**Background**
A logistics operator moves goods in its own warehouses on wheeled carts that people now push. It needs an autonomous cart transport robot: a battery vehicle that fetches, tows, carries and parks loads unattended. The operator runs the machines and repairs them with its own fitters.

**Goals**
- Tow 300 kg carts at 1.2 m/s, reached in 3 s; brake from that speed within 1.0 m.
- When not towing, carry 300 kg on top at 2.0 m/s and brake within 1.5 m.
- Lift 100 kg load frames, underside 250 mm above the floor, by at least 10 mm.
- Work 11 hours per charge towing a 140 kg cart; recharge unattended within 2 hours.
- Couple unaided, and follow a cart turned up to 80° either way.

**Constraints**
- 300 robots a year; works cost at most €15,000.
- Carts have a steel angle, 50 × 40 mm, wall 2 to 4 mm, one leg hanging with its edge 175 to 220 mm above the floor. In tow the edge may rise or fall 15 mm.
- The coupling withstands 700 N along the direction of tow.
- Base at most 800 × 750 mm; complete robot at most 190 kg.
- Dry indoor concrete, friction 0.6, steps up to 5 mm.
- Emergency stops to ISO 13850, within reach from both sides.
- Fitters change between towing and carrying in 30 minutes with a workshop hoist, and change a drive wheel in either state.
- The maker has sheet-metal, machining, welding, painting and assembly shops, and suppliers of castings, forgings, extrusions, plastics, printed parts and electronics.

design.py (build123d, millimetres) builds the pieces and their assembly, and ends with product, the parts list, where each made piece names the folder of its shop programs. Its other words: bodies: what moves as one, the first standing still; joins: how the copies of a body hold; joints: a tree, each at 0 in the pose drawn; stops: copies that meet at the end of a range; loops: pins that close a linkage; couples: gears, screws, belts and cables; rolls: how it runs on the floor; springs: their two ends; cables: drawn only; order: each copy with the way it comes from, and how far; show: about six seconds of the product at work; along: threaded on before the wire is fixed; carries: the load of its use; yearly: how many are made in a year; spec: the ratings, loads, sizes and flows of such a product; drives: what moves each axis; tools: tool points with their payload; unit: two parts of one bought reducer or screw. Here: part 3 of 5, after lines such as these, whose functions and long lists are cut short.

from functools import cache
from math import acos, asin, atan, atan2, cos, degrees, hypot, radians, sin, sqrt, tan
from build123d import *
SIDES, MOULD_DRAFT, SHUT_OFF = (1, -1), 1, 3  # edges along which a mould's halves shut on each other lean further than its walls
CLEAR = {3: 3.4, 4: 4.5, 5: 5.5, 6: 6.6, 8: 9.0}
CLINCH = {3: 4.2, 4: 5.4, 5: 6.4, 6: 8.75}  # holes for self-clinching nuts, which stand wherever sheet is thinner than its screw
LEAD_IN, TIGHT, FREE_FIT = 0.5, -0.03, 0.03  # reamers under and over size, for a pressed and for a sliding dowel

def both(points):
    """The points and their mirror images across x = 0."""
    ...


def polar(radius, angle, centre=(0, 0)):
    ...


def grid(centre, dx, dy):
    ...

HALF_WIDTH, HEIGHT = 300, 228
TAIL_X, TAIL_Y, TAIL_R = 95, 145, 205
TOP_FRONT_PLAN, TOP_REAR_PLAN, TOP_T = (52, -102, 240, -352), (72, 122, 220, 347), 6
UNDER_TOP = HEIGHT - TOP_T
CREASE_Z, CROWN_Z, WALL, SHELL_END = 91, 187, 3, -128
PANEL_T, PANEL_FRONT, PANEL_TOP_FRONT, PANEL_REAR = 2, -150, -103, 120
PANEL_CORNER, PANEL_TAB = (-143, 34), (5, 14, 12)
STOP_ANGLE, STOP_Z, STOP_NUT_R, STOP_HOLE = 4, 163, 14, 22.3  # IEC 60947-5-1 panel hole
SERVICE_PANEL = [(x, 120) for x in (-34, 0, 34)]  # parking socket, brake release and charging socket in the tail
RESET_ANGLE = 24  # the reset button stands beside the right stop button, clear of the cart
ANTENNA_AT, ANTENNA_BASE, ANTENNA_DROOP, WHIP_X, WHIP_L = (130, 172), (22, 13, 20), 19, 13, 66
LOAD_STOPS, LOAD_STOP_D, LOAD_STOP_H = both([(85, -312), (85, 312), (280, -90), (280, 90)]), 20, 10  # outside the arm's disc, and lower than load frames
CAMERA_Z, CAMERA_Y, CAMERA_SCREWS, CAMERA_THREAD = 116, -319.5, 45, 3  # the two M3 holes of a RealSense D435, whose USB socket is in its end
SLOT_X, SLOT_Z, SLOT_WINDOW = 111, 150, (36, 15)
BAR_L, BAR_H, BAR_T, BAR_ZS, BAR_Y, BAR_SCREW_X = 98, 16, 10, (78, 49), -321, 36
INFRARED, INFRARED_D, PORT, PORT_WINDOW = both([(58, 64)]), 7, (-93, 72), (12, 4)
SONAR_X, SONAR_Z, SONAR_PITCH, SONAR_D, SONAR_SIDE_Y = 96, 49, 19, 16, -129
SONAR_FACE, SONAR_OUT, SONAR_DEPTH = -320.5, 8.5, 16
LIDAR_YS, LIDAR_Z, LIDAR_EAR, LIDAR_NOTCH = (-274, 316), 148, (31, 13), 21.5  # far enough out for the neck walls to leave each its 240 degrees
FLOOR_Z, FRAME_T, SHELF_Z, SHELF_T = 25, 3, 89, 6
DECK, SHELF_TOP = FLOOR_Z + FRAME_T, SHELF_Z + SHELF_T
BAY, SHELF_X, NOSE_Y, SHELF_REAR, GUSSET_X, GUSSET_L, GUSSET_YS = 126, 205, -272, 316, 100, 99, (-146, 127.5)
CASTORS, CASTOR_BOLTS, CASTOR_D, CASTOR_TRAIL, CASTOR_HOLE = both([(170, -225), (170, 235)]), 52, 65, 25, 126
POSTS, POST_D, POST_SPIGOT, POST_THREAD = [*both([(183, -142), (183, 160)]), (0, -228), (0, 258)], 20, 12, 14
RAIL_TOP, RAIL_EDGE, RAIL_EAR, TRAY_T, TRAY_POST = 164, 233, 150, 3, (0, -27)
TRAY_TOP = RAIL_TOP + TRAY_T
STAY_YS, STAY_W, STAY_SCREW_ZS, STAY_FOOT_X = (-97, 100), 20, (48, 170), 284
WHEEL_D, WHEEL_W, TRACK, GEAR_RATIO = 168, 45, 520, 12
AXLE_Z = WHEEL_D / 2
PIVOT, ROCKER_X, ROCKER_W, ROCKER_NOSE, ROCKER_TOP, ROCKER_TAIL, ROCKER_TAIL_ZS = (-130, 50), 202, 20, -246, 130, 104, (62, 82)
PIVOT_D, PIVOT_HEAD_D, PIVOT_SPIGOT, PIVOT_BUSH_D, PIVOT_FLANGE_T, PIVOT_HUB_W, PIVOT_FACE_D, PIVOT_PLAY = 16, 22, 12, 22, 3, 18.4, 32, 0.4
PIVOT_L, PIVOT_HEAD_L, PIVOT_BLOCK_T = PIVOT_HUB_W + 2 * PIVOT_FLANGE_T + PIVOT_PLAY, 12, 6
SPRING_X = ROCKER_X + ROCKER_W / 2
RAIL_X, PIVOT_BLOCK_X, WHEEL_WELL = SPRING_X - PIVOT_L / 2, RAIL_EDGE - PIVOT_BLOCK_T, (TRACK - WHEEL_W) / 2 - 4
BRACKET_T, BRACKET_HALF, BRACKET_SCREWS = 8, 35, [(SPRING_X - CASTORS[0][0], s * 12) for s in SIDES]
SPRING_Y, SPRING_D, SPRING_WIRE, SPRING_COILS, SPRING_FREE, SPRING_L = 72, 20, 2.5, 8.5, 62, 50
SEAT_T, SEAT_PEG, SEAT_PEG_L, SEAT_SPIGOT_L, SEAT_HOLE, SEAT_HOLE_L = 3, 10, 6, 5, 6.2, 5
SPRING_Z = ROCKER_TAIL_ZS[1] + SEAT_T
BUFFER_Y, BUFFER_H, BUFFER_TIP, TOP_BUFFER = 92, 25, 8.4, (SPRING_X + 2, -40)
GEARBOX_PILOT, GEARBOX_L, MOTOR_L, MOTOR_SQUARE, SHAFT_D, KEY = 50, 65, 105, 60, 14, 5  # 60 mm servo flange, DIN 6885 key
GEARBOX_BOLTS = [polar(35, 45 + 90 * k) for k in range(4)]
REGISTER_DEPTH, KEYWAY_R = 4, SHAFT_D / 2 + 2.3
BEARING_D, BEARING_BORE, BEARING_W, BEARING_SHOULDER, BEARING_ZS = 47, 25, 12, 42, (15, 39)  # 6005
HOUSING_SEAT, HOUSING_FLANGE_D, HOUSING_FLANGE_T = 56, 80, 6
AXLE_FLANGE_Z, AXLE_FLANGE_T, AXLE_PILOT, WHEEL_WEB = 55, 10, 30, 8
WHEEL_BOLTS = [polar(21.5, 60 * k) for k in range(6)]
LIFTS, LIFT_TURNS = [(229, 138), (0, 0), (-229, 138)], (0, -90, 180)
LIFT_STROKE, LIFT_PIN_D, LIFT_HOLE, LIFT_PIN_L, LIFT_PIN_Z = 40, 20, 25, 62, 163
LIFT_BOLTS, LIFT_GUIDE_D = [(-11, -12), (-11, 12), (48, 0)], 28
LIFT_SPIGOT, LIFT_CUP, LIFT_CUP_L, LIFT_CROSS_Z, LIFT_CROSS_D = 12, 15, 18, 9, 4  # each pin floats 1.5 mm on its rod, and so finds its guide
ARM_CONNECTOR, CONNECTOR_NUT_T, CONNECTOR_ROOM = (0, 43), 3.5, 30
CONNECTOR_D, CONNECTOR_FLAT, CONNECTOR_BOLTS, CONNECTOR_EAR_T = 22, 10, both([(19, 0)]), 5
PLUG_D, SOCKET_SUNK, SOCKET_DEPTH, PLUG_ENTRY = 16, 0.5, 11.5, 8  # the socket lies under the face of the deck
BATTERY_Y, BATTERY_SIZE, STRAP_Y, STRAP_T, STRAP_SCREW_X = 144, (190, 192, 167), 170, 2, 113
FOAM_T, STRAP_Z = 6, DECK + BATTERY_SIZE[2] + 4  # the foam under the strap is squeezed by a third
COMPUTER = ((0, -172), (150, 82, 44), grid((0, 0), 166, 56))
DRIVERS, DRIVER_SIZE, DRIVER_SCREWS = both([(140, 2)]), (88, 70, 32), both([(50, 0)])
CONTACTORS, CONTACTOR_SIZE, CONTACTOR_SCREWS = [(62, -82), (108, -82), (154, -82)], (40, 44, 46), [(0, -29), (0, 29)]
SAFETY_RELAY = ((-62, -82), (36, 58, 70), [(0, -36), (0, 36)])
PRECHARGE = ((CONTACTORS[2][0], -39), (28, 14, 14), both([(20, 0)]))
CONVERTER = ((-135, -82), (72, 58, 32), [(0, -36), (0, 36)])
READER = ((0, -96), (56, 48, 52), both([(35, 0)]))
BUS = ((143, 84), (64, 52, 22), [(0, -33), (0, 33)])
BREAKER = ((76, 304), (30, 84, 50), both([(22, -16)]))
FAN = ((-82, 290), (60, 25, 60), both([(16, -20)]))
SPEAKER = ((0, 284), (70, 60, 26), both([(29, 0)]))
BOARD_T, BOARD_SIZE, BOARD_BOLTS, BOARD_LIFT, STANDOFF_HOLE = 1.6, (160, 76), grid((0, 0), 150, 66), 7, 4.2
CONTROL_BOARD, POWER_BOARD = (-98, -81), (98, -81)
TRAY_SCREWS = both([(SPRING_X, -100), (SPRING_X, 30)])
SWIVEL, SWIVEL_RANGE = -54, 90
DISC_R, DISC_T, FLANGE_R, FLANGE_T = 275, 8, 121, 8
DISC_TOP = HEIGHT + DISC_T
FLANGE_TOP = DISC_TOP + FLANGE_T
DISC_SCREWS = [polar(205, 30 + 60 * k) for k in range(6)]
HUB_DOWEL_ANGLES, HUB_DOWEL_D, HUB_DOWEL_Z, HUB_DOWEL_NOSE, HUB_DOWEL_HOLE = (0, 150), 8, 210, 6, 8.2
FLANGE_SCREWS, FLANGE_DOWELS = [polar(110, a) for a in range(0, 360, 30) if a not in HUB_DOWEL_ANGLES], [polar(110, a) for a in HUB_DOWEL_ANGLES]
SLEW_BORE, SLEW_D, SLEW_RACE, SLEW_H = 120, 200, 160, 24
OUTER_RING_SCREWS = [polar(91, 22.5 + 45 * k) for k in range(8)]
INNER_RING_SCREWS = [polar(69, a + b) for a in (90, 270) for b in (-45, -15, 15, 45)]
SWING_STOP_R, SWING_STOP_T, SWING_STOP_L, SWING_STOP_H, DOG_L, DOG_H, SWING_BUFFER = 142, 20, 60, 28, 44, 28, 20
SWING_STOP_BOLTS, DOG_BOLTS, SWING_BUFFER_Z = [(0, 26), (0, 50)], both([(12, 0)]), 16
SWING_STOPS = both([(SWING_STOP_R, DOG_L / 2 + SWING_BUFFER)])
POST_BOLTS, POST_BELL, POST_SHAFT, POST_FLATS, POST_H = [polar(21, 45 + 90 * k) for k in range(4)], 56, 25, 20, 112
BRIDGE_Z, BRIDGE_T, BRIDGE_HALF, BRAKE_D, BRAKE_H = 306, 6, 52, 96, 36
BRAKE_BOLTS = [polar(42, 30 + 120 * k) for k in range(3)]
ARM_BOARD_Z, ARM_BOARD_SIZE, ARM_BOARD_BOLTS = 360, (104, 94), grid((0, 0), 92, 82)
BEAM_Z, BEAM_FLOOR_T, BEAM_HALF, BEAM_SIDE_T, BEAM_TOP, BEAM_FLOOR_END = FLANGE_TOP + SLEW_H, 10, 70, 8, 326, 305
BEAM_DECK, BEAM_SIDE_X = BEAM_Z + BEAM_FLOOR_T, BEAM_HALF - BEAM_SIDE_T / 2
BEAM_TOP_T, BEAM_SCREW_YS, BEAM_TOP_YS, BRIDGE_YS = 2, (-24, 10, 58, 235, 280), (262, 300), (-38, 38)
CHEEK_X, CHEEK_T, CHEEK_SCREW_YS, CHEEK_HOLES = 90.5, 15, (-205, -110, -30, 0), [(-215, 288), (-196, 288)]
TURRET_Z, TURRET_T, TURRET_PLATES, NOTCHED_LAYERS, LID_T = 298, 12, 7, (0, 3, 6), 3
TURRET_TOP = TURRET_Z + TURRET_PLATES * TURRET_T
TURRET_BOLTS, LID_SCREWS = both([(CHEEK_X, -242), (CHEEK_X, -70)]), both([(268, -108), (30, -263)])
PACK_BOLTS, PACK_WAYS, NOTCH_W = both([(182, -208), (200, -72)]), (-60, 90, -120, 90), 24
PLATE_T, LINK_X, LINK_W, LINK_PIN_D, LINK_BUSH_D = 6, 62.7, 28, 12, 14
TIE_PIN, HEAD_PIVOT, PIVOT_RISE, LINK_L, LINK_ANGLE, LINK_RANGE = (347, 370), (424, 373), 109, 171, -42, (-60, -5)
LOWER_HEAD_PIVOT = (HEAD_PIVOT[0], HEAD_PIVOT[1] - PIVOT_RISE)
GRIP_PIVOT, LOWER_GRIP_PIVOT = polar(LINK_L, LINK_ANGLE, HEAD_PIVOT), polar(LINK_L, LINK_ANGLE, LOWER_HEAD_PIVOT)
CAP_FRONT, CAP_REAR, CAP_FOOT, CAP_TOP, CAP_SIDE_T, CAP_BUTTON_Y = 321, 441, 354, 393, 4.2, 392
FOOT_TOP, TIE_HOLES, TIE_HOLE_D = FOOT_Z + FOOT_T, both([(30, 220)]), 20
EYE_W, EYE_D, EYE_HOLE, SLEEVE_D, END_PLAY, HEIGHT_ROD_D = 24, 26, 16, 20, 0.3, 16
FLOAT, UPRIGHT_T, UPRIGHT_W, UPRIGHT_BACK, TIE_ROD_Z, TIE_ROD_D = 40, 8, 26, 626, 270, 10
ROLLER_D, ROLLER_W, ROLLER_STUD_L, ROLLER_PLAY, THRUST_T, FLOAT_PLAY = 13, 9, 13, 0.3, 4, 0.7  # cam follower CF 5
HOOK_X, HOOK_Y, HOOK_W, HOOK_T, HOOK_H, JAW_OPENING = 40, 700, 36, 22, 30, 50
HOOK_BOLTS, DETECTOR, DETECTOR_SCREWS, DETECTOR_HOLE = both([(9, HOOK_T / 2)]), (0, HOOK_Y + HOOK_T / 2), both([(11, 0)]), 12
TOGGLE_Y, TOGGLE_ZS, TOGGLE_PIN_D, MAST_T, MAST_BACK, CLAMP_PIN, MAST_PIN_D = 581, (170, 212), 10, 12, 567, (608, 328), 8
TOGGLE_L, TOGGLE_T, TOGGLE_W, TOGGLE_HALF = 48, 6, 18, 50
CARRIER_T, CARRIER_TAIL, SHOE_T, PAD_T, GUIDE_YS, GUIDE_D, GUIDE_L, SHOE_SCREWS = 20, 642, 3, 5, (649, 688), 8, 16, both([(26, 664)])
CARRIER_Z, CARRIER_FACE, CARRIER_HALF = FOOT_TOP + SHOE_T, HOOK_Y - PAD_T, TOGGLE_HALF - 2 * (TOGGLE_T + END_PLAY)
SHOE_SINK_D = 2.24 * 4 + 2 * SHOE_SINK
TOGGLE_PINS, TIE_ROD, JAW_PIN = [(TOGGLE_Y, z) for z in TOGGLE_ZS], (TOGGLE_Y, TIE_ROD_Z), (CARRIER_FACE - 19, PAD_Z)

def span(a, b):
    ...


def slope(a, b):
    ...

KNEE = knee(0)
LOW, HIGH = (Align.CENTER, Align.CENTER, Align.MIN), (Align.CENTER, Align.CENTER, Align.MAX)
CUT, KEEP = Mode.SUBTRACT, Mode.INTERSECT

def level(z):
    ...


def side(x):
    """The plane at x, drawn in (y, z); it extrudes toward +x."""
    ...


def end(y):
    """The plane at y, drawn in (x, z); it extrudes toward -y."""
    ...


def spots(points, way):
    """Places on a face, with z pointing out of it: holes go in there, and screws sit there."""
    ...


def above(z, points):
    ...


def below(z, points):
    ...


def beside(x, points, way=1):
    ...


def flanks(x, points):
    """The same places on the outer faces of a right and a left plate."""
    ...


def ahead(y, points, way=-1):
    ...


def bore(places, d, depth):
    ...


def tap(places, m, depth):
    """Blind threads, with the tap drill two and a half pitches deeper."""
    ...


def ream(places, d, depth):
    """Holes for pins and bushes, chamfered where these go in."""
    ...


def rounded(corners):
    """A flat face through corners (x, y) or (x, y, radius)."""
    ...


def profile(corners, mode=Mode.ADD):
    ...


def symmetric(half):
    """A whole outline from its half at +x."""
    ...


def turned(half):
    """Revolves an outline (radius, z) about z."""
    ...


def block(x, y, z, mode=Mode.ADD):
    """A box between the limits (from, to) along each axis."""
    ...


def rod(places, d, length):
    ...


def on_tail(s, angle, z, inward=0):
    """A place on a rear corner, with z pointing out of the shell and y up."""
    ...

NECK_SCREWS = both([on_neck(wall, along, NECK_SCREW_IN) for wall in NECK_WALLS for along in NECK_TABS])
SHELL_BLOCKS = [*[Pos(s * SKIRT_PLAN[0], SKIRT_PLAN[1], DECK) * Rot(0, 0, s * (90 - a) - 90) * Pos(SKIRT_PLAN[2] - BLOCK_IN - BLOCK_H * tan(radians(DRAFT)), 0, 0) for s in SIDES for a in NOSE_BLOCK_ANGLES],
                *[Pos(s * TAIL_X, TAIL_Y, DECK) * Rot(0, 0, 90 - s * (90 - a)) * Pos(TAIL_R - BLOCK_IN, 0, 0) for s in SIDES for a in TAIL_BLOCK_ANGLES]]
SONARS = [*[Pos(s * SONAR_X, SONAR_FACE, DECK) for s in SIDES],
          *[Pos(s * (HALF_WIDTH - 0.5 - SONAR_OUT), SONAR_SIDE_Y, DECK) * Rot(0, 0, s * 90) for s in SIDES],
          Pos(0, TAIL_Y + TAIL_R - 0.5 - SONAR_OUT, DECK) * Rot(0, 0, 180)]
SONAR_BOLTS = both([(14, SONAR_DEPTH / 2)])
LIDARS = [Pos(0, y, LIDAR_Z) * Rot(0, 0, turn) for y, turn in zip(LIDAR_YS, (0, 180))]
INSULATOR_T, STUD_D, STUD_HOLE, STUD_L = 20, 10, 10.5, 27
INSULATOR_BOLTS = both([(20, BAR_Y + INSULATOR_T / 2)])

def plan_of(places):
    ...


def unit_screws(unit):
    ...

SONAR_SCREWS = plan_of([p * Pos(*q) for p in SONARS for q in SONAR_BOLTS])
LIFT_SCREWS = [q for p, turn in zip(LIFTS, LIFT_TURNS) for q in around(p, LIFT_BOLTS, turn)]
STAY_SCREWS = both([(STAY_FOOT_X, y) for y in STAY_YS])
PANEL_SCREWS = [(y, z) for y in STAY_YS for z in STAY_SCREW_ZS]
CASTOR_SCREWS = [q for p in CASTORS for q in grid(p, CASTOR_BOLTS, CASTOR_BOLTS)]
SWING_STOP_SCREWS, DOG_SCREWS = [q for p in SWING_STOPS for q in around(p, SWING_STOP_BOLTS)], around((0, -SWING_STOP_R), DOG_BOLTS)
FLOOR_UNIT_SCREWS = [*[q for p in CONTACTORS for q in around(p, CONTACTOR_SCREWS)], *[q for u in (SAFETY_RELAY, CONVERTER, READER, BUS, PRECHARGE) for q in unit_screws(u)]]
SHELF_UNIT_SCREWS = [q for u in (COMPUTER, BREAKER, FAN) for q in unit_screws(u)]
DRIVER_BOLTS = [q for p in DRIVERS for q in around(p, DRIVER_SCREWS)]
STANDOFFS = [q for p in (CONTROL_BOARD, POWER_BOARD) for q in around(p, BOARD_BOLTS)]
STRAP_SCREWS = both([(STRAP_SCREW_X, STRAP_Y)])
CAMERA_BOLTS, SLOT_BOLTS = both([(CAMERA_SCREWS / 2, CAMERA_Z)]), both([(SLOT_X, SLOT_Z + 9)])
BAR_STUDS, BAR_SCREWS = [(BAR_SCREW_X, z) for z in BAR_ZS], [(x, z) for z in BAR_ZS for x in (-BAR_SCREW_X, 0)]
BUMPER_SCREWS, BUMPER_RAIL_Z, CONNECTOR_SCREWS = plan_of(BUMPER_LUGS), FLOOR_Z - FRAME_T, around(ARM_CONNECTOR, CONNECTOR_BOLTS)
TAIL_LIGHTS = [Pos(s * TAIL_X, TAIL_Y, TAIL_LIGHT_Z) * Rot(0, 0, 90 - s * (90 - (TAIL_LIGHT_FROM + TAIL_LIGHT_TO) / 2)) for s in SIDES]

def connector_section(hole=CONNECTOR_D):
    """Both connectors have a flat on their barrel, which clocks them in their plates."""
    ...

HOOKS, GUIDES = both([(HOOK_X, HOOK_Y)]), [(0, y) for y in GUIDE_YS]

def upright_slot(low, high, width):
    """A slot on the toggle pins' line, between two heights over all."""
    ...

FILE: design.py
def make_clamp_mast():
    """Stands on both toggle pins, and holds the clamp actuator's upper end. The tie rod passes through its slot."""
    (y, z), r, front = CLAMP_PIN, 10, TOGGLE_Y + 9
    with BuildPart() as mast:
        with BuildSketch(side(-MAST_T / 2)):
            low, high, room = TIE_ROD_Z - FLOAT - TIE_ROD_D / 2 - 1, TIE_ROD_Z + TIE_ROD_D / 2 + 1, TIE_ROD_D + 2
            profile([(MAST_BACK, TOGGLE_ZS[0] - r, 4), (front, TOGGLE_ZS[0] - r, 4), (front, low - 24, 12), (front + 4, low - 12, 12), (front + 4, high, 12), (front, high + 12, 12),
                     (front, z - r, 2), (y + r, z - r, r), (y + r, z + r, r), (MAST_BACK, z + r, 12)])
            add(upright_slot(low, high, room), mode=CUT)
        extrude(amount=MAST_T)
        ream(beside(MAST_T / 2, TOGGLE_PINS), TOGGLE_PIN_D + FREE_FIT, MAST_T)
        ream(beside(MAST_T / 2, [CLAMP_PIN]), MAST_PIN_D + TIGHT, MAST_T)
        bore(ahead(MAST_BACK, [(0, TOGGLE_ZS[1])]), 5, TOGGLE_Y - MAST_BACK)
    return mast.part

def make_toggle_link():
    """Lies along y from the hole that turns on a pin to the one that is pressed on the next."""
    with BuildPart() as link:
        with BuildSketch(side(0)):
            SlotCenterPoint((TOGGLE_L / 2, 0), (0, 0), TOGGLE_W)
        extrude(amount=TOGGLE_T)
        for y, fit in ((0, FREE_FIT), (TOGGLE_L, TIGHT)):
            ream(beside(0, [(y, 0)], -1), TOGGLE_PIN_D + fit, TOGGLE_T)
    return link.part


def carrier_outline():
    wing, neck, back = HOOK_X + HOOK_W / 2 + 1, JAW_PIN[0] + TOGGLE_W / 2 + 1, SHOE_SCREWS[0][1] - 7
    return rounded(symmetric([(12, CARRIER_TAIL, 4), (16, back, 6), (CARRIER_HALF, back, 4), (CARRIER_HALF, neck, 1), (wing, neck, 1), (wing, CARRIER_FACE, 1)]))


def make_carrier():
    """The moving jaw. Two shoulder screws guide it in the foot's slot; the toggle pushes between them, so it can't cock."""
    with BuildPart() as carrier:
        with BuildSketch(level(CARRIER_Z)):
            add(carrier_outline())
        extrude(amount=CARRIER_T)
        ream(beside(CARRIER_HALF, [JAW_PIN]), TOGGLE_PIN_D + FREE_FIT, 2 * CARRIER_HALF)
        tap(below(CARRIER_Z, GUIDES), 6, 13)
        tap(below(CARRIER_Z, SHOE_SCREWS), 4, 9)
    return carrier.part


def make_carrier_shoe():
    with BuildPart() as shoe:
        with BuildSketch(level(FOOT_TOP)):
            add(carrier_outline())
        extrude(amount=SHOE_T)
        bore(below(FOOT_TOP, GUIDES), GUIDE_D + 0.4, SHOE_T)
        bore(below(FOOT_TOP, SHOE_SCREWS), CLEAR[4], SHOE_T)
        with Locations(*below(FOOT_TOP, SHOE_SCREWS)):  # the heads lie under the sliding face
            Cone(CLEAR[4] / 2, SHOE_SINK_D / 2, (SHOE_SINK_D - CLEAR[4]) / 2, align=HIGH, mode=CUT)
    return shoe.part


def make_pad():
    with BuildPart() as pad:
        with BuildSketch(end(PAD_T)):
            RectangleRounded(HOOK_W, CARRIER_T, 3)
        extrude(amount=PAD_T)
    return pad.part


# ---------------------------------------------------------------- bought pieces

def shank(m, length, top=0):
    return [(0, -length), (m / 2 - 0.1 * m, -length), (m / 2, -length + 0.1 * m), (m / 2, top)]


def socket_screw(half, top, key, depth):
    with BuildPart() as screw:
        turned(half)
        with BuildSketch(level(top)):
            RegularPolygon(key / 2, 6, major_radius=False)
        extrude(amount=-depth, mode=CUT)
    return screw.part


@cache
def cap_screw(m, length):
    r = {3: 5.5, 4: 7, 5: 8.5, 6: 10, 8: 13}[m] / 2
    return socket_screw([*shank(m, length), (r, 0), (r, m), (0, m)], m, 0.78 * m, m / 2)


@cache
def button_screw(m, length):
    r, h = {3: 5.7, 4: 7.6, 5: 9.5, 6: 10.5}[m] / 2, 0.55 * m
    return socket_screw([*shank(m, length), (r, 0), (r, 0.15 * h), (0.75 * r, 0.65 * h), (0.42 * r, h), (0, h)], h, 0.62 * m, 0.6 * h)


@cache
def flat_screw(m, length):
    return socket_screw([*shank(m, length, -0.62 * m), (1.12 * m, 0), (0, 0)], 0, 0.62 * m, 0.35 * m)


@cache
def ring(outer, inner, height, start=0):
    with BuildPart() as part:
        turned([(inner / 2, start), (outer / 2, start), (outer / 2, start + height), (inner / 2, start + height)])
    return part.part


@cache
def dowel(d, length):
    r, c = d / 2, d / 10
    with BuildPart() as part:
        turned([(0, 0), (r - c, 0), (r, c), (r, length - c), (r - c, length), (0, length)])
    return part.part


def set_screw(m, length):
    return socket_screw([*shank(m, length), (0, 0)], 0, m / 2, 0.6 * m)


def tray_post():
    length = UNDER_TOP - TRAY_TOP
    with BuildPart() as post:
        rod([HERE], 11, length)
        bore(above(length, [(0, 0)]) + below(0, [(0, 0)]), 6, POST_THREAD)
    return post.part


def hexagon(flats, height, hole):
    with BuildPart() as part:
        with BuildSketch():
            RegularPolygon(flats / 2, 6, major_radius=False)
            Circle(hole / 2, mode=CUT)
        extrude(amount=height)
    return part.part


def flanged_bush(inner, outer, length, flange, thick=1):
    """Its flange lies on z = 0."""
    with BuildPart() as bush:
        turned([(inner / 2, -length), (outer / 2, -length), (outer / 2, 0), (flange / 2, 0), (flange / 2, thick - 0.05), (inner / 2, thick - 0.05)])
    return bush.part


def grommet(hole, length):
    """Pushed into a hole, until its rim lies on z = 0."""
    r = hole / 2
    with BuildPart() as part:
        turned([(r - 1.5, -length), (r, -length), (r, 0), (r + 2, 0), (r + 2, 1.5, 0.7), (r - 1.5, 1.5, 0.7)])
    return part.part


@cache
def clinch_nut(m):
    d, h = {3: (6.3, 1.5), 4: (7.9, 2), 5: (8.7, 2), 6: (11, 4)}[m]
    with BuildPart() as nut:
        turned([(m / 2, -0.9), (CLINCH[m] / 2, -0.9), (CLINCH[m] / 2, 0), (d / 2, 0), (d / 2, h), (m / 2, h)])
    return nut.part


def cable_tie(height):
    """Stands on an adhesive foot, and holds cables that run along y at that height."""
    with BuildPart() as tie:
        block((-7, 7), (-7, 7), (0, 2))
        block((-2.5, 2.5), (-2.5, 2.5), (0, height - 4))
        rod(ahead(2.5, [(0, height)]), 10.5, 5)
        bore(ahead(2.5, [(0, height)], 1), 8, 5)
    return tie.part


def battery_foam():
    with BuildPart() as foam:
        Box(BATTERY_SIZE[0] - 30, 25, FOAM_T, align=HIGH)
    return foam.part


def open_clip(outer, inner, thick, gap):
    with BuildPart() as clip:
        add(ring(outer, inner, thick))
        block((-gap / 2, gap / 2), (0, outer), (0, thick), CUT)
    return clip.part


def buffer():
    with BuildPart() as part:
        turned([(0, 0), (0, -BUFFER_H), (BUFFER_TIP, -BUFFER_H), (10, 0)])
    return part.part


def stud_part(d, height, m, stud, hole=0):
    """A round spacer with a stud below it, and a thread in its top."""
    with BuildPart() as part:
        turned([*shank(m, stud), (d / 2, 0), (d / 2, height), (0, height)])
        if hole:
            bore(above(height, [(0, 0)]), m, hole)
    return part.part


UP, DOWN, FORE, AFT, LEFT, RIGHT = (0, 0, 1), (0, 0, -1), (0, -1, 0), (0, 1, 0), (1, 0, 0), (-1, 0, 0)
MOTOR_BACK = -GEARBOX_L - MOTOR_L
# The keyed sockets and terminals of each unit: (mouth, the way that the cable leaves, width).
SOCKETS = {
    "Battery": [((72, 62, 173), LEFT, 12), ((72, -72, 173), LEFT, 12), ((-20, -94, 171), FORE, 8)],
    "Breaker": [((20, -30, z), LEFT, 12) for z in (38, 18)],
    "Bus": [((x, y, 28), UP, 10) for y in (14, -14) for x in (-24, -8, 8, 24)] + [((x, 0, 28), UP, 10) for x in (0, -16)],
    "Contactor": [((-11, 13, 52), UP, 11), ((11, -13, 52), UP, 11), ((11, 13, 52), UP, 11), ((-13, -15, 50), UP, 6), ((0, 0, 52), UP, 6)],
    "Safety relay": [((x, y, 75), UP, 8) for x in (-10, 10, 0) for y in (-20, 0, 20)] + [((10, 10, 75), UP, 8)],
    "Precharge resistor": [((x, 0, 18), UP, 5) for x in (-11, 11)],
    "Converter": [((x, 0, 38), UP, 10) for x in (-20, 20)],
    "Reader": [((0, 0, 57), UP, 8)],
    "Computer": [((x, 0, 49), UP, 10) for x in (-63, -45, -27, -9, 9, 27, 45, 63)],
    "Driver": [((x, 41, 16), AFT, 11) for x in range(-35, 36, 14)],
    "Fan": [((-35, 0, 40), RIGHT, 6)],
    "Speaker": [((40, 0, 14), LEFT, 6)],
    "Motor": [((0, 36, MOTOR_BACK + 62), (0, 0, 1), 12), ((0, 34, MOTOR_BACK + 22), (0, 0, 1), 8)],
    "Lift case": [((40, 0, 105), UP, 9)],
    "Lidar": [((s * 29, -8, 18), (s, 0, 0), 8) for s in (-1, 1)],
    "Camera": [((-48, 20, 0), RIGHT, 7)],
    "Slot sensor": [((0, 6, -4), AFT, 5)],
    "Sonar": [((-12, 8, 40), UP, 6)],
    "Stop switch": [((0, 0, -40), DOWN, 8)],
    "Brake": [((0, 53, 24), AFT, 6)],
    "Detector": [((0, 0, -5), DOWN, 5)],
    "Height case": [((-38, 36, -22), DOWN, 8)],
    "Clamp case": [((30, 25, -18), DOWN, 7)],
    "Base connector": [((18, 0, -11), LEFT, 9)],
    "Arm connector": [((-18, 0, 10), RIGHT, 9)],
}


def sockets(name):
    for mouth, way, width in SOCKETS[name]:
        with Locations(*spots([mouth], way)):
            Box(width, width, 10, align=HIGH)


def unit_body(size, screws, m=4):
    """A case on z = 0, with an ear for each screw."""
    with BuildSketch() as foot:
        RectangleRounded(*size[:2], 3)
    extrude(foot.sketch, amount=size[2])
    for x, y in screws:
        inner = (max(-size[0] / 2, min(x, size[0] / 2)), max(-size[1] / 2, min(y, size[1] / 2)))
        block((min(x, inner[0]) - 5.5, max(x, inner[0]) + 5.5), (min(y, inner[1]) - 5.5, max(y, inner[1]) + 5.5), (0, EAR_T))
    if screws:
        bore(below(0, screws), CLEAR[m], EAR_T)


EAR_T = 4


def plain_unit(name, size, screws=()):
    with BuildPart() as unit:
        unit_body(size, screws)
        sockets(name)
    return unit.part


def finned_unit(name, size, screws, m=4):
    with BuildPart() as unit:
        unit_body(size, screws, m)
        with BuildSketch(level(size[2])):
            with Locations(*[(0, s * y) for s in SIDES for y in range(10, size[1] // 2 - 3, 6)]):
                Rectangle(size[0] - 10, 3)
        extrude(amount=-6, mode=CUT)
        sockets(name)
    return unit.part


def battery():
    length, _, height = BATTERY_SIZE
    with BuildPart() as unit:
        unit_body(BATTERY_SIZE, ())
        fillet(unit.edges().group_by(Axis.Z)[-1], 2.5)
        for s in SIDES:  # finger grips
            block((s * (length / 2 - 14), s * length), (-50, -4), (height - 38, height - 14), CUT)
        sockets("Battery")
    return unit.part


def speaker():
    _, size, screws = SPEAKER
    with BuildPart() as unit:
        unit_body(size, ())
        Cone(22, 8, 8, align=LOW, mode=CUT)
        bore(below(0, screws), 4, 8)
        sockets("Speaker")
    return unit.part


def breaker():
    _, size, screws = BREAKER
    with BuildPart() as unit:
        unit_body(size, screws)
        block((-8, 8), (size[1] / 2, size[1] / 2 + 3.5), (10, 40))
        sockets("Breaker")
    return unit.part


def fan():
    _, size, screws = FAN
    with BuildPart() as unit:
        unit_body(size, screws)
        centre = ahead(-size[1] / 2, [(0, size[2] / 2 + 1)])
        bore(centre, 53, size[1])
        rod(ahead(8, [(0, size[2] / 2 + 1)]), 24, 16)
        with Locations(*[Pos(0, 0, size[2] / 2 + 1) * Rot(0, 45 * k, 0) for k in range(4)]):
            Box(55, 12, 1.5)
        sockets("Fan")
    return unit.part


def camera():
    """Its lenses face -y from y = 0."""
    with BuildPart() as unit:
        with BuildSketch(end(25)):
            SlotOverall(90, 25)
        extrude(amount=25)
        with BuildSketch(end(1.5)):
            SlotOverall(86, 21)
        extrude(amount=2, mode=CUT)
        bore(ahead(25, both([(CAMERA_SCREWS / 2, 0)]), 1), 3, CAMERA_THREAD)
        sockets("Camera")
    return unit.part


def camera_glass():
    with BuildPart() as glass:
        with BuildSketch(end(1.5)):
            SlotOverall(86, 21)
        extrude(amount=1.3)
        for x, d in ((-33, 9), (-12, 14), (17, 9), (33, 7)):
            bore(ahead(0.2, [(x, 0)]), d, 0.8)
    return glass.part


def slot_sensor():
    with BuildPart() as unit:
        with BuildSketch(end(0)):
            with Locations((0, 2)):
                SlotOverall(30, 14, rotation=90)
        extrude(amount=19)
        bore(ahead(0, [(0, 9)], 1), 3, 6)
        sockets("Slot sensor")
    return unit.part


def sonar():
    """Stands on z = 0; its two transducers face -y."""
    h = SONAR_Z - DECK
    with BuildPart() as unit:
        block((-21, 21), (0, SONAR_DEPTH), (0, h + 13))
        rod(ahead(0, both([(SONAR_PITCH / 2, h)])), SONAR_D, SONAR_OUT)
        bore(ahead(-SONAR_OUT, both([(SONAR_PITCH / 2, h)])), SONAR_D - 4, 0.8)
        faces = ahead(0.8 - SONAR_OUT, both([(SONAR_PITCH / 2, h)]))
        with Locations(*faces):  # the grille: two rings on three bars
            add([ring(9, 7.5, 0.5), ring(4.5, 3, 0.5)])
        with Locations(*[face * Rot(0, 0, turn) for face in faces for turn in (0, 60, 120)]):
            Box(SONAR_D - 3, 0.8, 0.4, align=LOW)
        bore(below(0, SONAR_BOLTS), 4, 7)
        sockets("Sonar")
    return unit.part


def dock_port():
    with BuildPart() as unit:
        block((-8, 8), (0, SONAR_DEPTH), (0, 14))
    return unit.part


def infrared_diode():
    with BuildPart() as diode:
        turned([(0, -INSULATOR_T - 3), (3.5, -INSULATOR_T - 3), (3.5, -INSULATOR_T), (2.5, -INSULATOR_T), (2.5, 4), (1.5, 5.5), (0, 6)])
    return diode.part


def lidar():
    with BuildPart() as unit:
        unit_body((50, 50, 35), both([LIDAR_EAR]), 3)
        turned([(0, 35), (20, 35), (20, 40), (17.5, 42), (19, 66), (17, 69), (0, 69)])
        sockets("Lidar")
    return unit.part


def antenna():
    with BuildPart() as unit:
        Box(60, 14, 1.5, align=HIGH)
    return unit.part


BARREL = [(0, -35), (10, -35), (10, -13), (11, -12), (11, 0)]
SOCKET_BARREL, PLUG_BARREL, ANTENNA_STUD = TOP_T - SOCKET_SUNK, FLANGE_T + CONNECTOR_NUT_T + 0.3, 10


def antenna_base():
    """Stands on the shell at z = 0, on a stud; its whip points along -y."""
    height, length, width = ANTENNA_BASE
    with BuildPart() as base:
        Box(width, length, height, align=LOW)
        fillet(base.edges().filter_by(Axis.Y).group_by(Axis.Z)[-1], 3)
        turned([*shank(6, ANTENNA_STUD), (0, 0)])
        bore(ahead(-length / 2, [(0, WHIP_X)]), 6, 7)
    return base.part


def whip():
    with BuildPart() as part:
        turned([*shank(6, 6), (6.5, 0), (6.5, 6), (5.5, 8), (5.5, 24), (3.5, WHIP_L, 3), (0, WHIP_L)])
    return part.part


def stop_switch(collar, guard):
    """The contact block, threaded barrel and yellow collar of an emergency stop, for a panel whose face is z = 0."""
    shroud = [(collar / 2 - 4, guard), (10.5, guard), (10.5, 4)] if guard > 4 else [(11, 4)]
    with BuildPart() as switch:
        turned([*BARREL, (collar / 2, 0), (collar / 2, 2), *shroud, (0, 4)])
        sockets("Stop switch")
    return switch.part


def panel_unit(recess, d=18):
    """A flush button, or a socket, for the same 22 mm hole."""
    with BuildPart() as unit:
        turned([*BARREL, (14, 0), (14, 1), (13, 2), (d / 2, 2), (d / 2, 2 - recess), (0, 2 - recess)])
        sockets("Stop switch")
    return unit.part


def base_connector():
    """Is screwed under the top plate, whose underside is z = 0."""
    with BuildPart() as unit:
        with BuildSketch():
            SlotCenterPoint((0, 0), CONNECTOR_BOLTS[0], 11)
        extrude(amount=-CONNECTOR_EAR_T)
        Cylinder(13.5, 18, align=HIGH)
        extrude(connector_section(), amount=SOCKET_BARREL)
        sockets("Base connector")
        ream(above(SOCKET_BARREL, [(0, 0)]), PLUG_D, SOCKET_DEPTH)
        bore(above(0, CONNECTOR_BOLTS), 3, CONNECTOR_EAR_T)
    return unit.part


def arm_connector():
    """Goes down through the hub flange, whose top is z = 0, and plugs itself in as the arm is set down."""
    r, tip = PLUG_D / 2 - 0.05, HEIGHT - SOCKET_SUNK - PLUG_ENTRY - FLANGE_TOP
    with BuildPart() as unit:
        turned([(0, tip), (r - 1, tip), (r, tip + 1), (r, 0), (13.5, 0), (13.5, 16), (0, 16)])
        extrude(connector_section(), amount=-PLUG_BARREL)
        sockets("Arm connector")
    return unit.part


def bridging_plug():
    """With the arm off, it closes both stop loops and fills the socket, flush with the deck. An M4 screw draws it out."""
    r = PLUG_D / 2
    with BuildPart() as unit:
        turned([(0, -SOCKET_DEPTH), (r - 1, -SOCKET_DEPTH), (r, 1 - SOCKET_DEPTH), (r, 0), (0, 0)])
        bore(above(0, [(0, 0)]), 4, 5)
    return unit.part


def stop_button(height):
    with BuildPart() as button:
        turned([(0, 4), (10, 4), (10, height - 10), (14.5, height - 9), (14.5, height, 2.5), (0, height)] if height > 16 else [(0, 4), (14, 4), (14, height, 1.5), (0, height)])
    return button.part


def castor_plate():
    with BuildPart() as plate:
        with BuildSketch(level(SHELF_Z - 4)):
            RectangleRounded(70, 70, 8)
        extrude(amount=4)
        turned([(0, SHELF_Z - 11), (30, SHELF_Z - 11), (30, SHELF_Z - 4), (0, SHELF_Z - 4)])
        turned([(0, SHELF_Z - 19), (13, SHELF_Z - 19), (13, SHELF_Z - 16.1), (9, SHELF_Z - 16.1), (9, SHELF_Z - 11), (0, SHELF_Z - 11)])
        bore(above(SHELF_Z, grid((0, 0), CASTOR_BOLTS, CASTOR_BOLTS)), CLEAR[6], 4)
    return plate.part


def castor_fork():
    axle, top = (CASTOR_TRAIL, CASTOR_D / 2), SHELF_Z - 11.1
    with BuildPart() as fork:
        add(ring(60, 18.1, 4.9, top - 4.9))
        for x in (15, -19):
            with BuildSketch(side(x)):
                profile([(-22, top - 4), (axle[0] - 7, axle[1] - 10, 8), (axle[0] + 12, axle[1] - 10, 8), (22, top - 4)])
            extrude(amount=4)
        rod(beside(-21, [axle]), 10, 42)
    return fork.part


def castor_wheel():
    r = CASTOR_D / 2
    with BuildPart() as wheel:
        turned([(5.03, -14.8), (11, -14.8), (11, -11), (r - 8, -11), (r - 8, -14), (r, -14, 3), (r, 14, 3), (r - 8, 14), (r - 8, 11), (11, 11), (11, 14.8), (5.03, 14.8)])
    return wheel.part


WHEEL_FACE = TRACK / 2 - WHEEL_W / 2 - ROCKER_X
WEB_Z = AXLE_FLANGE_Z + AXLE_FLANGE_T
TREAD = 12


def wheel_core():
    r, z0, z1 = WHEEL_D / 2 - TREAD, WHEEL_FACE, WHEEL_FACE + WHEEL_W
    with BuildPart() as core:
        turned([(AXLE_PILOT / 2, WEB_Z), (r - 7, WEB_Z), (r - 7, z0), (r, z0), (r, z1), (r - 6, z1), (r - 8, WEB_Z + WHEEL_WEB, 6), (AXLE_PILOT / 2, WEB_Z + WHEEL_WEB)])
        bore(below(WEB_Z, WHEEL_BOLTS), CLEAR[6], WHEEL_WEB)
        bore(below(WEB_Z, [polar(44, 30 + 60 * k) for k in range(6)]), 22, WHEEL_WEB)
    return core.part


def tyre():
    r, z0, z1 = WHEEL_D / 2, WHEEL_FACE, WHEEL_FACE + WHEEL_W
    with BuildPart() as part:
        turned([(r - TREAD, z0), (r, z0, 5), (r, z1, 5), (r - TREAD, z1)])
    return part.part


def square_flange(start, length):
    with BuildSketch(level(start)) as square:
        RectangleRounded(MOTOR_SQUARE, MOTOR_SQUARE, 4)
    extrude(square.sketch, amount=length)


def gearbox_case():
    with BuildPart() as case:
        square_flange(-14, 14)
        square_flange(-GEARBOX_L, 14)
        turned([(0, -GEARBOX_L), (29, -GEARBOX_L), (29, 0), (GEARBOX_PILOT / 2 - 0.01, 0), (GEARBOX_PILOT / 2 - 0.01, 3), (0, 3)])
        bore(above(3, [(0, 0)]), 20.05, 8)
        bore(above(-5, [(0, 0)]), 40.05, GEARBOX_L - 11)
        bore(below(-GEARBOX_L, [(0, 0)]), 30.05, 6)
        bore(below(-GEARBOX_L, [(0, 0)]), GEARBOX_PILOT, 3.5)
        bore(above(0, GEARBOX_BOLTS), 5, 12)
        bore(below(-GEARBOX_L, GEARBOX_BOLTS), 4, 12)
    return case.part


def gearbox_output():
    r = SHAFT_D / 2
    with BuildPart() as shaft:
        turned([(0, -30), (20, -30), (20, -5.05), (10, -5.05), (10, 3), (r, 3), (r, 37.5), (r - 0.5, 38), (0, 38)])
        block((0, r + 2), (-KEY / 2 + 0.01, KEY / 2 - 0.01), (8, 34))
    return shaft.part


def gearbox_input():
    with BuildPart() as sun:
        turned([(SHAFT_D / 2, 3.5 - GEARBOX_L), (15, 3.5 - GEARBOX_L), (15, 6.05 - GEARBOX_L), (20, 6.05 - GEARBOX_L), (20, -30.1), (0, -30.1), (0, 27 - GEARBOX_L), (SHAFT_D / 2, 27 - GEARBOX_L)])
        block((0, KEYWAY_R), (-KEY / 2, KEY / 2), (-GEARBOX_L, 27 - GEARBOX_L), CUT)
    return sun.part


def motor_stator():
    """Windings, brake and encoder in one case."""
    half = MOTOR_SQUARE / 2
    with BuildPart() as case:
        square_flange(-GEARBOX_L - 8, 8)
        for start, length, r in ((MOTOR_BACK + 38, MOTOR_L - 46, half), (MOTOR_BACK + 36, 2, half - 1), (MOTOR_BACK + 14, 22, half), (MOTOR_BACK, 14, half - 3)):
            with BuildSketch(level(start)):
                RegularPolygon(r, 8, major_radius=False, rotation=22.5)
            extrude(amount=length)
        rod(above(-GEARBOX_L, [(0, 0)]), GEARBOX_PILOT - 0.02, 3)
        bore(above(3 - GEARBOX_L, [(0, 0)]), SHAFT_D + 0.05, MOTOR_L - 3)
        bore(above(-GEARBOX_L - 10, [(0, 0)]), 32.4, 52)
        bore(above(-GEARBOX_L, GEARBOX_BOLTS), CLEAR[4], 8)
        sockets("Motor")
    return case.part


def motor_rotor():
    r, top = SHAFT_D / 2, -GEARBOX_L - 10.05
    with BuildPart() as rotor:
        turned([(0, MOTOR_BACK + 7), (r, MOTOR_BACK + 7), (r, top - 51.9), (16, top - 51.9), (16, top), (r, top), (r, 25 - GEARBOX_L), (0, 25 - GEARBOX_L)])
        block((0, r + 2), (-KEY / 2 + 0.01, KEY / 2 - 0.01), (4 - GEARBOX_L, 22 - GEARBOX_L))
    return rotor.part


LIFT_ROD_TOP = LIFT_PIN_Z - DECK


def lift_case():
    with BuildPart() as case:
        with BuildSketch():
            with Locations((20, 0)):
                RectangleRounded(78, 38, 8)
        extrude(amount=32)
        rod(above(0, [(0, 0)]), 30, 124)
        rod(above(0, [(40, 0)]), 34, 100)
        bore(above(124, [(0, 0)]), 18.06, 90)
        bore(below(0, LIFT_BOLTS), 5, 9)
        sockets("Lift case")
    return case.part


def lift_rod():
    r, tip = LIFT_SPIGOT / 2, LIFT_ROD_TOP + LIFT_CUP_L
    with BuildPart() as part:
        turned([(0, 34), (9, 34), (9, LIFT_ROD_TOP - 1), (r, LIFT_ROD_TOP - 1), (r, tip - 1), (r - 2, tip), (0, tip)])
        with BuildSketch(end(0)), Locations((0, LIFT_ROD_TOP + LIFT_CROSS_Z)):
            SlotOverall(LIFT_CROSS_D + LIFT_CUP - LIFT_SPIGOT, LIFT_CROSS_D + 0.3)
        extrude(amount=r, both=True, mode=CUT)
    return part.part


def slew_ring(outer):
    race = SLEW_RACE / 2
    with BuildPart() as part:
        if outer:
            turned([(race + 0.05, 0), (SLEW_D / 2, 0), (SLEW_D / 2, SLEW_H - 2), (race + 0.05, SLEW_H - 2), (race + 0.05, 16), (race + 4.05, 12), (race + 0.05, 8)])
            bore(below(0, OUTER_RING_SCREWS), 6, 15)
        else:
            turned([(SLEW_BORE / 2, 2), (race, 2), (race, 8), (race + 4, 12), (race, 16), (race, SLEW_H), (SLEW_BORE / 2, SLEW_H)])
            bore(above(SLEW_H, INNER_RING_SCREWS), 6, 15)
    return part.part


def brake_case():
    with BuildPart() as case:
        r = BRAKE_D / 2
        turned([(14, 0), (r, 0), (r, 5), (r - 2, 5), (r - 2, 13), (r, 13), (r, BRAKE_H), (14, BRAKE_H), (14, 13), (36, 13), (36, 5), (14, 5)])
        bore(below(0, BRAKE_BOLTS), CLEAR[5], BRAKE_H)
        sockets("Brake")
    return case.part


def brake_disc():
    with BuildPart() as disc:
        with BuildSketch(level(5)):
            Circle(POST_SHAFT / 2 + 0.02)
            Rectangle(POST_FLATS + 0.04, 40, mode=KEEP)
        hole = extrude(amount=8, mode=Mode.PRIVATE)
        add(ring(70, 1, 8, 5))
        add(hole, mode=CUT)
    return disc.part


HEIGHT_SPAN, CLAMP_SPAN = span(HEAD_PIVOT, LOWER_GRIP_PIVOT), span(CLAMP_PIN, KNEE)


def eye(d, hole):
    rod(beside(-EYE_W / 2, [(0, 0)]), d, EYE_W)
    ream(flanks(EYE_W / 2, [(0, 0)]), hole, EYE_W)


def crank_square(place):
    """The end of an actuator's motor shaft, for winding it by hand."""
    with Locations(place):
        Box(6, 6, 7, align=LOW)


def height_case():
    """Lies along y from its rear eye, with its motor beside the tube."""
    with BuildPart() as case:
        with BuildSketch(end(54)):
            with Locations((-19, 0)):
                SlotOverall(74, 34)
        extrude(amount=36)
        block((-EYE_W / 2, EYE_W / 2), (0, 20), (-9, 9))
        rod(ahead(54, [(0, 0)], 1), 27, 92)
        rod(ahead(54, [(-38, 0)], 1), 33, 86)
        bore(ahead(146, [(0, 0)], 1), HEIGHT_ROD_D + 0.01, 110)
        eye(EYE_D, EYE_HOLE)
        crank_square(*ahead(140, [(-38, 0)], 1))
        sockets("Height case")
    return case.part


def height_rod():
    """Lies along -y from its eye."""
    with BuildPart() as part:
        rod(ahead(0, [(0, 0)]), HEIGHT_ROD_D - 0.05, 173)
        eye(EYE_D, EYE_HOLE)
    return part.part


def clamp_case():
    """Lies along y from its fork, with its motor beside the tube."""
    inner = MAST_T / 2 + END_PLAY
    with BuildPart() as case:
        with BuildSketch(end(36)):
            with Locations((16, 0)):
                SlotOverall(58, 26)
        extrude(amount=22)
        for x in (inner, -EYE_W / 2):
            with BuildSketch(side(x)):
                profile([(-9, -9, 9), (20, -9), (20, 9), (-9, 9, 9)])
            extrude(amount=EYE_W / 2 - inner)
        bore(beside(EYE_W / 2, [(0, 0)]), MAST_PIN_D + 0.05, EYE_W)
        rod(ahead(36, [(0, 0)], 1), 24, 66)
        rod(ahead(36, [(30, 0)], 1), 25, 60)
        bore(ahead(102, [(0, 0)], 1), 14.06, 84)
        crank_square(*ahead(14, [(30, 0)]))
        sockets("Clamp case")
    return case.part


def clamp_rod():
    """Lies along -y from its eye."""
    with BuildPart() as part:
        rod(ahead(0, [(0, 0)]), 14, 96)
        eye(TOGGLE_W, TOGGLE_PIN_D + 0.05)
    return part.part


def roller_stud():
    """Its side plate bears on z = 0."""
    top = ROLLER_W + 1
    return socket_screw([*shank(5, ROLLER_STUD_L), (5.5, 0), (5.5, 0.5), (4, 0.5), (4, top - 0.5), (5.5, top - 0.5), (5.5, top), (0, top)], top, 3, 3)


def shoulder_screw():
    """ISO 7379, with an M6 thread; z = 0 is the end of its shoulder."""
    r, head = GUIDE_D / 2 - 0.01, GUIDE_L + 5.5
    return socket_screw([*shank(6, 11), (r, 0), (r, GUIDE_L), (6.5, GUIDE_L), (6.5, head), (0, head)], head, 4, 3)


def detector():
    with BuildPart() as unit:
        block((-16, 16), (-10, 10), (0, 10))
        bore(below(0, DETECTOR_SCREWS), CLEAR[3], 10)
        sockets("Detector")
    return unit.part


# ---------------------------------------------------------------- where every copy stands

def stand(z, points):
    return [Pos(*p, z) for p in points]


HERE, ARM, FLIP = Location(), Rot(0, 0, SWIVEL), Rot(180, 0, 0)
HUBS = [Location(Plane((s * ROCKER_X, 0, AXLE_Z), x_dir=(0, s, 0), z_dir=(s, 0, 0))) for s in SIDES]
ROCKERS, BRACKETS = stand(0, both([(SPRING_X, 0)])), [Pos(*p, SHELF_Z) * Rot(0, 0, turn) for p, turn in zip(CASTORS[::2], (0, 180))]
LIFT_PLACES = [Pos(*p, DECK) * Rot(0, 0, turn) for p, turn in zip(LIFTS, LIFT_TURNS)]
LINK_PIVOTS = [HEAD_PIVOT, LOWER_HEAD_PIVOT, GRIP_PIVOT, LOWER_GRIP_PIVOT]
LINK_PINS = [*LINK_PIVOTS, TIE_PIN]
OUTER_X, BUSH_X = BEAM_HALF + PLATE_T, LINK_X + PLATE_T


def on(frames, places):
    return [frame * place for frame in frames for place in places]


def arm(places):
    return on([ARM], places)


def toward(start, angle):
    """In the arm's middle plane: at a point, with y turned up by an angle."""
    return ARM * Pos(0, *start) * Rot(angle, 0, 0)


def pair(x, t):
    """Two like plates, t thick, whose inner faces are x from the middle."""
    return [Pos(x, 0, 0), Pos(-x - t, 0, 0)]


def opposed(x):
    """Two like plates, the second turned over, whose inner faces are x from the middle."""
    return [Rot(0, turn, 0) * Pos(x, 0, 0) for turn in (0, 180)]


LINK_FRAMES = [toward(HEAD_PIVOT, LINK_ANGLE), toward(LOWER_GRIP_PIVOT, LINK_ANGLE + 180)]
HEIGHT_SLOPE, CLAMP_SLOPE = slope(HEAD_PIVOT, LOWER_GRIP_PIVOT), slope(CLAMP_PIN, KNEE)
LAYERS = [TURRET_Z + TURRET_T * k for k in range(TURRET_PLATES)]
BOARD_Z, BRIDGE_TOP = TRAY_TOP + BOARD_LIFT, BRIDGE_Z + BRIDGE_T
LOOP_R, LUG_Y, BACK = 42, BAR_Y + STUD_L, TAIL_Y + TAIL_R
STOP_RUN_X, HEIGHT_RUN_X, GRIP_RUN_X, FOOT_RUN_X = -16, -38, 30, 20
ANTENNA = Pos(-HALF_WIDTH, *ANTENNA_AT) * Rot(ANTENNA_DROOP, -90, 0)
TAIL_BUTTONS = [*[(s, STOP_ANGLE, STOP_Z) for s in SIDES], (-1, RESET_ANGLE, STOP_Z)]
TAIL_NUTS = [on_tail(*p, TAIL_R - sqrt((TAIL_R - WALL) ** 2 - STOP_NUT_R ** 2)) for p in TAIL_BUTTONS]


def behind(places):
    """The same places, for a nut on the far face of a sheet."""
    return [p * FLIP for p in places]


PLACES = {
    # frame
    "Floor plate": [HERE], "Front shelf": [HERE], "Rear shelf": [HERE], "Nose plate": [HERE],
    "Gusset": [*stand(DECK, both([(RAIL_X - FRAME_T - GUSSET_L / 2, y) for y in GUSSET_YS])),
               *[p * Rot(0, 0, 90) for p in stand(DECK, both([(GUSSET_X + FRAME_T / 2, y) for y in (-205, 240)]))]],
    "Rail": [HERE, Rot(0, 0, 180)],
    "Post": stand(SHELF_TOP, POSTS),
    "Lidar bridge": LIDARS,

    "Panel tab": on([Pos(0, PANEL_CORNER[0], DECK)], pair(HALF_WIDTH - PANEL_T - PANEL_TAB[0], PANEL_TAB[0])),
    "Battery stop": [Pos(0, BATTERY_Y - BATTERY_SIZE[1] / 2 - 0.3, DECK)],
    "Castor plate": stand(0, CASTORS), "Castor fork": stand(0, CASTORS),
    "Castor wheel": [Pos(x, y + CASTOR_TRAIL, CASTOR_D / 2) * Rot(0, 90, 0) for x, y in CASTORS],
    "Castor screw": below(SHELF_Z - 4, CASTOR_SCREWS),
    # drives
    "Rocker": ROCKERS, "Castor bracket": BRACKETS, "Bracket screw": on(BRACKETS, below(0, BRACKET_SCREWS)),
    "Pivot bush": on(ROCKERS, flanks(PIVOT_HUB_W / 2, [PIVOT])), "Bearing housing": HUBS,
    "Wheel bearing outer": on(HUBS, [Pos(0, 0, z) for z in BEARING_ZS]), "Wheel bearing inner": on(HUBS, [Pos(0, 0, z) for z in BEARING_ZS]),
    "Bearing spacer": on(HUBS, [Pos(0, 0, z - BEARING_W) for z in BEARING_ZS]),
    "Axle": HUBS, "Axle circlip": on(HUBS, [Pos(0, 0, BEARING_ZS[0] - 1.2)]),
    "Gearbox case": HUBS, "Gearbox output": HUBS, "Gearbox input": HUBS, "Motor stator": HUBS, "Motor rotor": HUBS, "Wheel core": HUBS, "Tyre": HUBS,
    "Gearbox screw": on(HUBS, above(ROCKER_W + HOUSING_FLANGE_T, GEARBOX_BOLTS)),
    "Motor screw": on(HUBS, below(-GEARBOX_L - 8, GEARBOX_BOLTS)),
    "Wheel screw": on(HUBS, above(WEB_Z + WHEEL_WEB, WHEEL_BOLTS)),
    "Pivot block": pair(PIVOT_BLOCK_X, PIVOT_BLOCK_T), "Pivot pin": flanks(RAIL_X, [PIVOT]),
    "Pivot washer": behind(flanks(RAIL_X - FRAME_T, [PIVOT])), "Pivot screw": behind(flanks(RAIL_X - FRAME_T - 1.6, [PIVOT])),
    "Spring": stand(SPRING_Z, both([(SPRING_X, SPRING_Y)])),
    "Spring seat": above(SPRING_Z - SEAT_T, both([(SPRING_X, SPRING_Y)])) + below(SPRING_Z + SPRING_L + SEAT_T, both([(SPRING_X, SPRING_Y)])),
    "Spring screw": above(RAIL_TOP, both([(SPRING_X, SPRING_Y)])), "Spring nut": below(RAIL_TOP - FRAME_T, both([(SPRING_X, SPRING_Y)])),
    "Buffer": below(DECK, both([(SPRING_X, BUFFER_Y)])) + above(RAIL_TOP - FRAME_T, both([TOP_BUFFER])),
    # lift
    "Lift case": LIFT_PLACES, "Lift rod": LIFT_PLACES, "Lift screw": below(FLOOR_Z, LIFT_SCREWS),
    "Lift pin": on(LIFT_PLACES, [Pos(0, 0, LIFT_ROD_TOP)]), "Lift guide": stand(UNDER_TOP, LIFTS),
    "Cross pin": on(LIFT_PLACES, ahead(-9, [(0, LIFT_ROD_TOP + LIFT_CROSS_Z)], 1)),
    # electrics
    "Battery": [Pos(0, BATTERY_Y, DECK)], "Battery strap": [Pos(0, STRAP_Y, 0)], "Battery foam": [Pos(0, STRAP_Y, STRAP_Z)],
    "Strap screw": above(SHELF_TOP + STRAP_T, STRAP_SCREWS),
    "Contactor": stand(DECK, CONTACTORS), "Safety relay": stand(DECK, SAFETY_RELAY[:1]), "Converter": stand(DECK, CONVERTER[:1]),
    "Reader": stand(DECK, READER[:1]), "Bus": stand(DECK, BUS[:1]), "Speaker": stand(DECK, SPEAKER[:1]), "Precharge resistor": stand(DECK, PRECHARGE[:1]),
    "Floor unit screw": above(DECK + EAR_T, FLOOR_UNIT_SCREWS), "Speaker screw": below(FLOOR_Z, unit_screws(SPEAKER)),
    "Computer": stand(SHELF_TOP, COMPUTER[:1]), "Breaker": stand(SHELF_TOP, BREAKER[:1]), "Fan": stand(SHELF_TOP, FAN[:1]),
    "Shelf unit screw": above(SHELF_TOP + EAR_T, SHELF_UNIT_SCREWS),
    "Tray": [HERE], "Tray screw": above(TRAY_TOP, TRAY_SCREWS), "Tray post": stand(TRAY_TOP, [TRAY_POST]), "Tray post screw": below(RAIL_TOP, [TRAY_POST]),
    "Driver": stand(TRAY_TOP, DRIVERS), "Driver screw": above(TRAY_TOP + EAR_T, DRIVER_BOLTS),
    "Standoff": stand(RAIL_TOP, STANDOFFS),
    "Control board": [Pos(*CONTROL_BOARD, BOARD_Z)], "Power board": [Pos(*POWER_BOARD, BOARD_Z)], "Board screw": above(BOARD_Z + BOARD_T, STANDOFFS),
    "Lidar": LIDARS, "Lidar screw": on(LIDARS, above(EAR_T, both([LIDAR_EAR]))),
    "Sonar": SONARS, "Sonar screw": below(FLOOR_Z, SONAR_SCREWS),
    "Dock port": [Pos(PORT[0], SONAR_FACE, SONAR_Z + 13)],
    "Sensor bezel": [HERE], "Camera": [Pos(0, CAMERA_Y, CAMERA_Z)], "Camera glass": [Pos(0, CAMERA_Y, CAMERA_Z)], "Camera screw": ahead(NOSE_Y, CAMERA_BOLTS, 1),
    "Slot sensor": [Pos(s * SLOT_X, NOSE_Y - FRAME_T - WALL, SLOT_Z) for s in SIDES], "Slot screw": ahead(NOSE_Y, SLOT_BOLTS, 1),
    "Insulator": [HERE], "Insulator screw": below(FLOOR_Z, INSULATOR_BOLTS),
    "Charging bar": [Pos(0, BAR_Y, z) for z in BAR_ZS], "Bar washer": ahead(BAR_Y + INSULATOR_T, BAR_SCREWS, 1), "Bar screw": ahead(BAR_Y + INSULATOR_T + 0.8, BAR_SCREWS, 1),
    "Bar stud": ahead(LUG_Y, BAR_STUDS), "Bar lug": ahead(LUG_Y, BAR_STUDS, 1), "Bar probe": ahead(LUG_Y + 1, BAR_STUDS, 1),
    "Lug washer": ahead(LUG_Y + 2, BAR_STUDS, 1), "Lug screw": ahead(LUG_Y + 3, BAR_STUDS, 1),
    "Infrared diode": ahead(BAR_Y, INFRARED),
    # skin
    "Front shell": [HERE], "Front deck": [HERE], "Front lens left": [HERE], "Front lens right": [HERE], "Front light left": [HERE], "Front light right": [HERE],
    "Shell block": SHELL_BLOCKS, "Block insert": on(SHELL_BLOCKS, [FLIP]),
    "Shell screw": below(FLOOR_Z, plan_of(SHELL_BLOCKS)),
    "Rear shell": [HERE], "Rear deck": [HERE], "Rear lens": TAIL_LIGHTS, "Rear light": TAIL_LIGHTS,
    "Antenna": [Pos(215, 262, CROWN_Z - WALL) * Rot(0, 0, -45)],
    "Antenna base": [ANTENNA], "Antenna nut": on([ANTENNA], below(-WALL, [(0, 0)])), "Whip": on([ANTENNA], ahead(-ANTENNA_BASE[1] / 2, [(0, WHIP_X)])),
    **{name: [on_tail(*p) for p in TAIL_BUTTONS[:2]] for name in ("Stop switch", "Stop button")}, "Reset button": [on_tail(*TAIL_BUTTONS[2])],
    "Stop nut": TAIL_NUTS[:2] + arm([Pos(0, CAP_BUTTON_Y, CAP_TOP - WALL)]),
    **{name: ahead(BACK, [point], 1) for name, point in zip(("Parking socket", "Release button", "Charging socket"), SERVICE_PANEL)},
    "Button nut": ahead(BACK - WALL, SERVICE_PANEL, 1) + TAIL_NUTS[2:], "Bridging plug": ahead(BACK + 2, SERVICE_PANEL[:1], 1),
    "Bumper": [HERE], "Bumper rail": [HERE], "Bumper screw": below(BUMPER_RAIL_Z, BUMPER_SCREWS), "Side panel left": [HERE], "Side panel right": [HERE],
    "Panel stay": [Pos(0, y, 0) * Rot(0, 0, turn) for turn in (0, 180) for y in STAY_YS],
    "Stay screw": below(FLOOR_Z, STAY_SCREWS), "Panel screw": flanks(HALF_WIDTH, [*PANEL_SCREWS, PANEL_CORNER]),
    "Top plate": [HERE], "Neck left": [HERE], "Neck right": [HERE], "Marker": [Pos(0, 0, HEIGHT)],
    "Load stop": stand(HEIGHT, LOAD_STOPS), "Load stop screw": above(HEIGHT + LOAD_STOP_H, LOAD_STOPS),
    "Neck screw": above(HEIGHT, NECK_SCREWS), "Top screw": above(HEIGHT, [*POSTS, TRAY_POST]),
    "Base connector": stand(UNDER_TOP, [ARM_CONNECTOR]), "Arm connector": stand(FLANGE_TOP, [ARM_CONNECTOR]),
    "Connector screw": above(HEIGHT, CONNECTOR_SCREWS), "Connector nut": below(DISC_TOP, [ARM_CONNECTOR]),
    # hub
    "Arm disc": [HERE], "Disc screw": above(DISC_TOP, DISC_SCREWS), "Hub dowel": stand(HUB_DOWEL_Z, FLANGE_DOWELS),
    "Hub flange": [HERE], "Flange screw": above(FLANGE_TOP, FLANGE_SCREWS),
    "Slew outer": [Pos(0, 0, FLANGE_TOP)], "Slew inner": arm([Pos(0, 0, FLANGE_TOP)]),
    "Outer ring screw": below(DISC_TOP, OUTER_RING_SCREWS), "Inner ring screw": arm(above(BEAM_DECK, INNER_RING_SCREWS)),
    "Brake post": [Pos(0, 0, FLANGE_TOP)], "Brake post screw": below(DISC_TOP, POST_BOLTS), "Magnet": [Pos(0, 0, FLANGE_TOP + POST_H - 2)],
    "Swing stop": stand(DISC_TOP, SWING_STOPS), "Swing stop screw": below(HEIGHT, SWING_STOP_SCREWS),
    "Swing buffer": on(stand(DISC_TOP, SWING_STOPS), ahead(0, [(0, SWING_BUFFER_Z)])),
    "Stop dog": arm([Pos(0, -SWING_STOP_R, BEAM_Z)]), "Dog screw": arm(above(BEAM_DECK, DOG_SCREWS)),
    "Brake bridge": [ARM], "Bridge screw": arm(above(BRIDGE_TOP, both([(BEAM_SIDE_X, y) for y in BRIDGE_YS]))),
    "Brake": arm([Pos(0, 0, BRIDGE_TOP)]), "Brake disc": [Pos(0, 0, BRIDGE_TOP)], "Brake screw": arm(above(BRIDGE_TOP + BRAKE_H, BRAKE_BOLTS)),
    "Board spacer": arm(stand(BRIDGE_TOP, ARM_BOARD_BOLTS)), "Arm board": arm([Pos(0, 0, ARM_BOARD_Z)]),
    "Arm board screw": arm(above(ARM_BOARD_Z + BOARD_T, ARM_BOARD_BOLTS)),
    # beam and turret
    "Beam floor": [ARM], "Beam side": arm(stand(0, both([(BEAM_SIDE_X, 0)]))), "Beam screw": arm(below(BEAM_Z, both([(BEAM_SIDE_X, y) for y in BEAM_SCREW_YS]))),
    "Beam top": [ARM], "Beam top screw": arm(above(BEAM_TOP + BEAM_TOP_T, both([(BEAM_SIDE_X, y) for y in BEAM_TOP_YS]))),
    "Cheek": arm(stand(0, both([(CHEEK_X, 0)]))), "Cheek screw": arm(below(BEAM_Z, both([(CHEEK_X, y) for y in CHEEK_SCREW_YS]))),
    "Turret plate": arm([Pos(0, 0, z) for k, z in enumerate(LAYERS) if k not in NOTCHED_LAYERS]), "Notched plate": arm([Pos(0, 0, LAYERS[k]) for k in NOTCHED_LAYERS]),
    "Pack bolt": arm(above(LAYERS[-1], PACK_BOLTS)), "Pack nut": arm(below(LAYERS[1], PACK_BOLTS)), "Turret bolt": arm(above(TURRET_TOP, TURRET_BOLTS)),
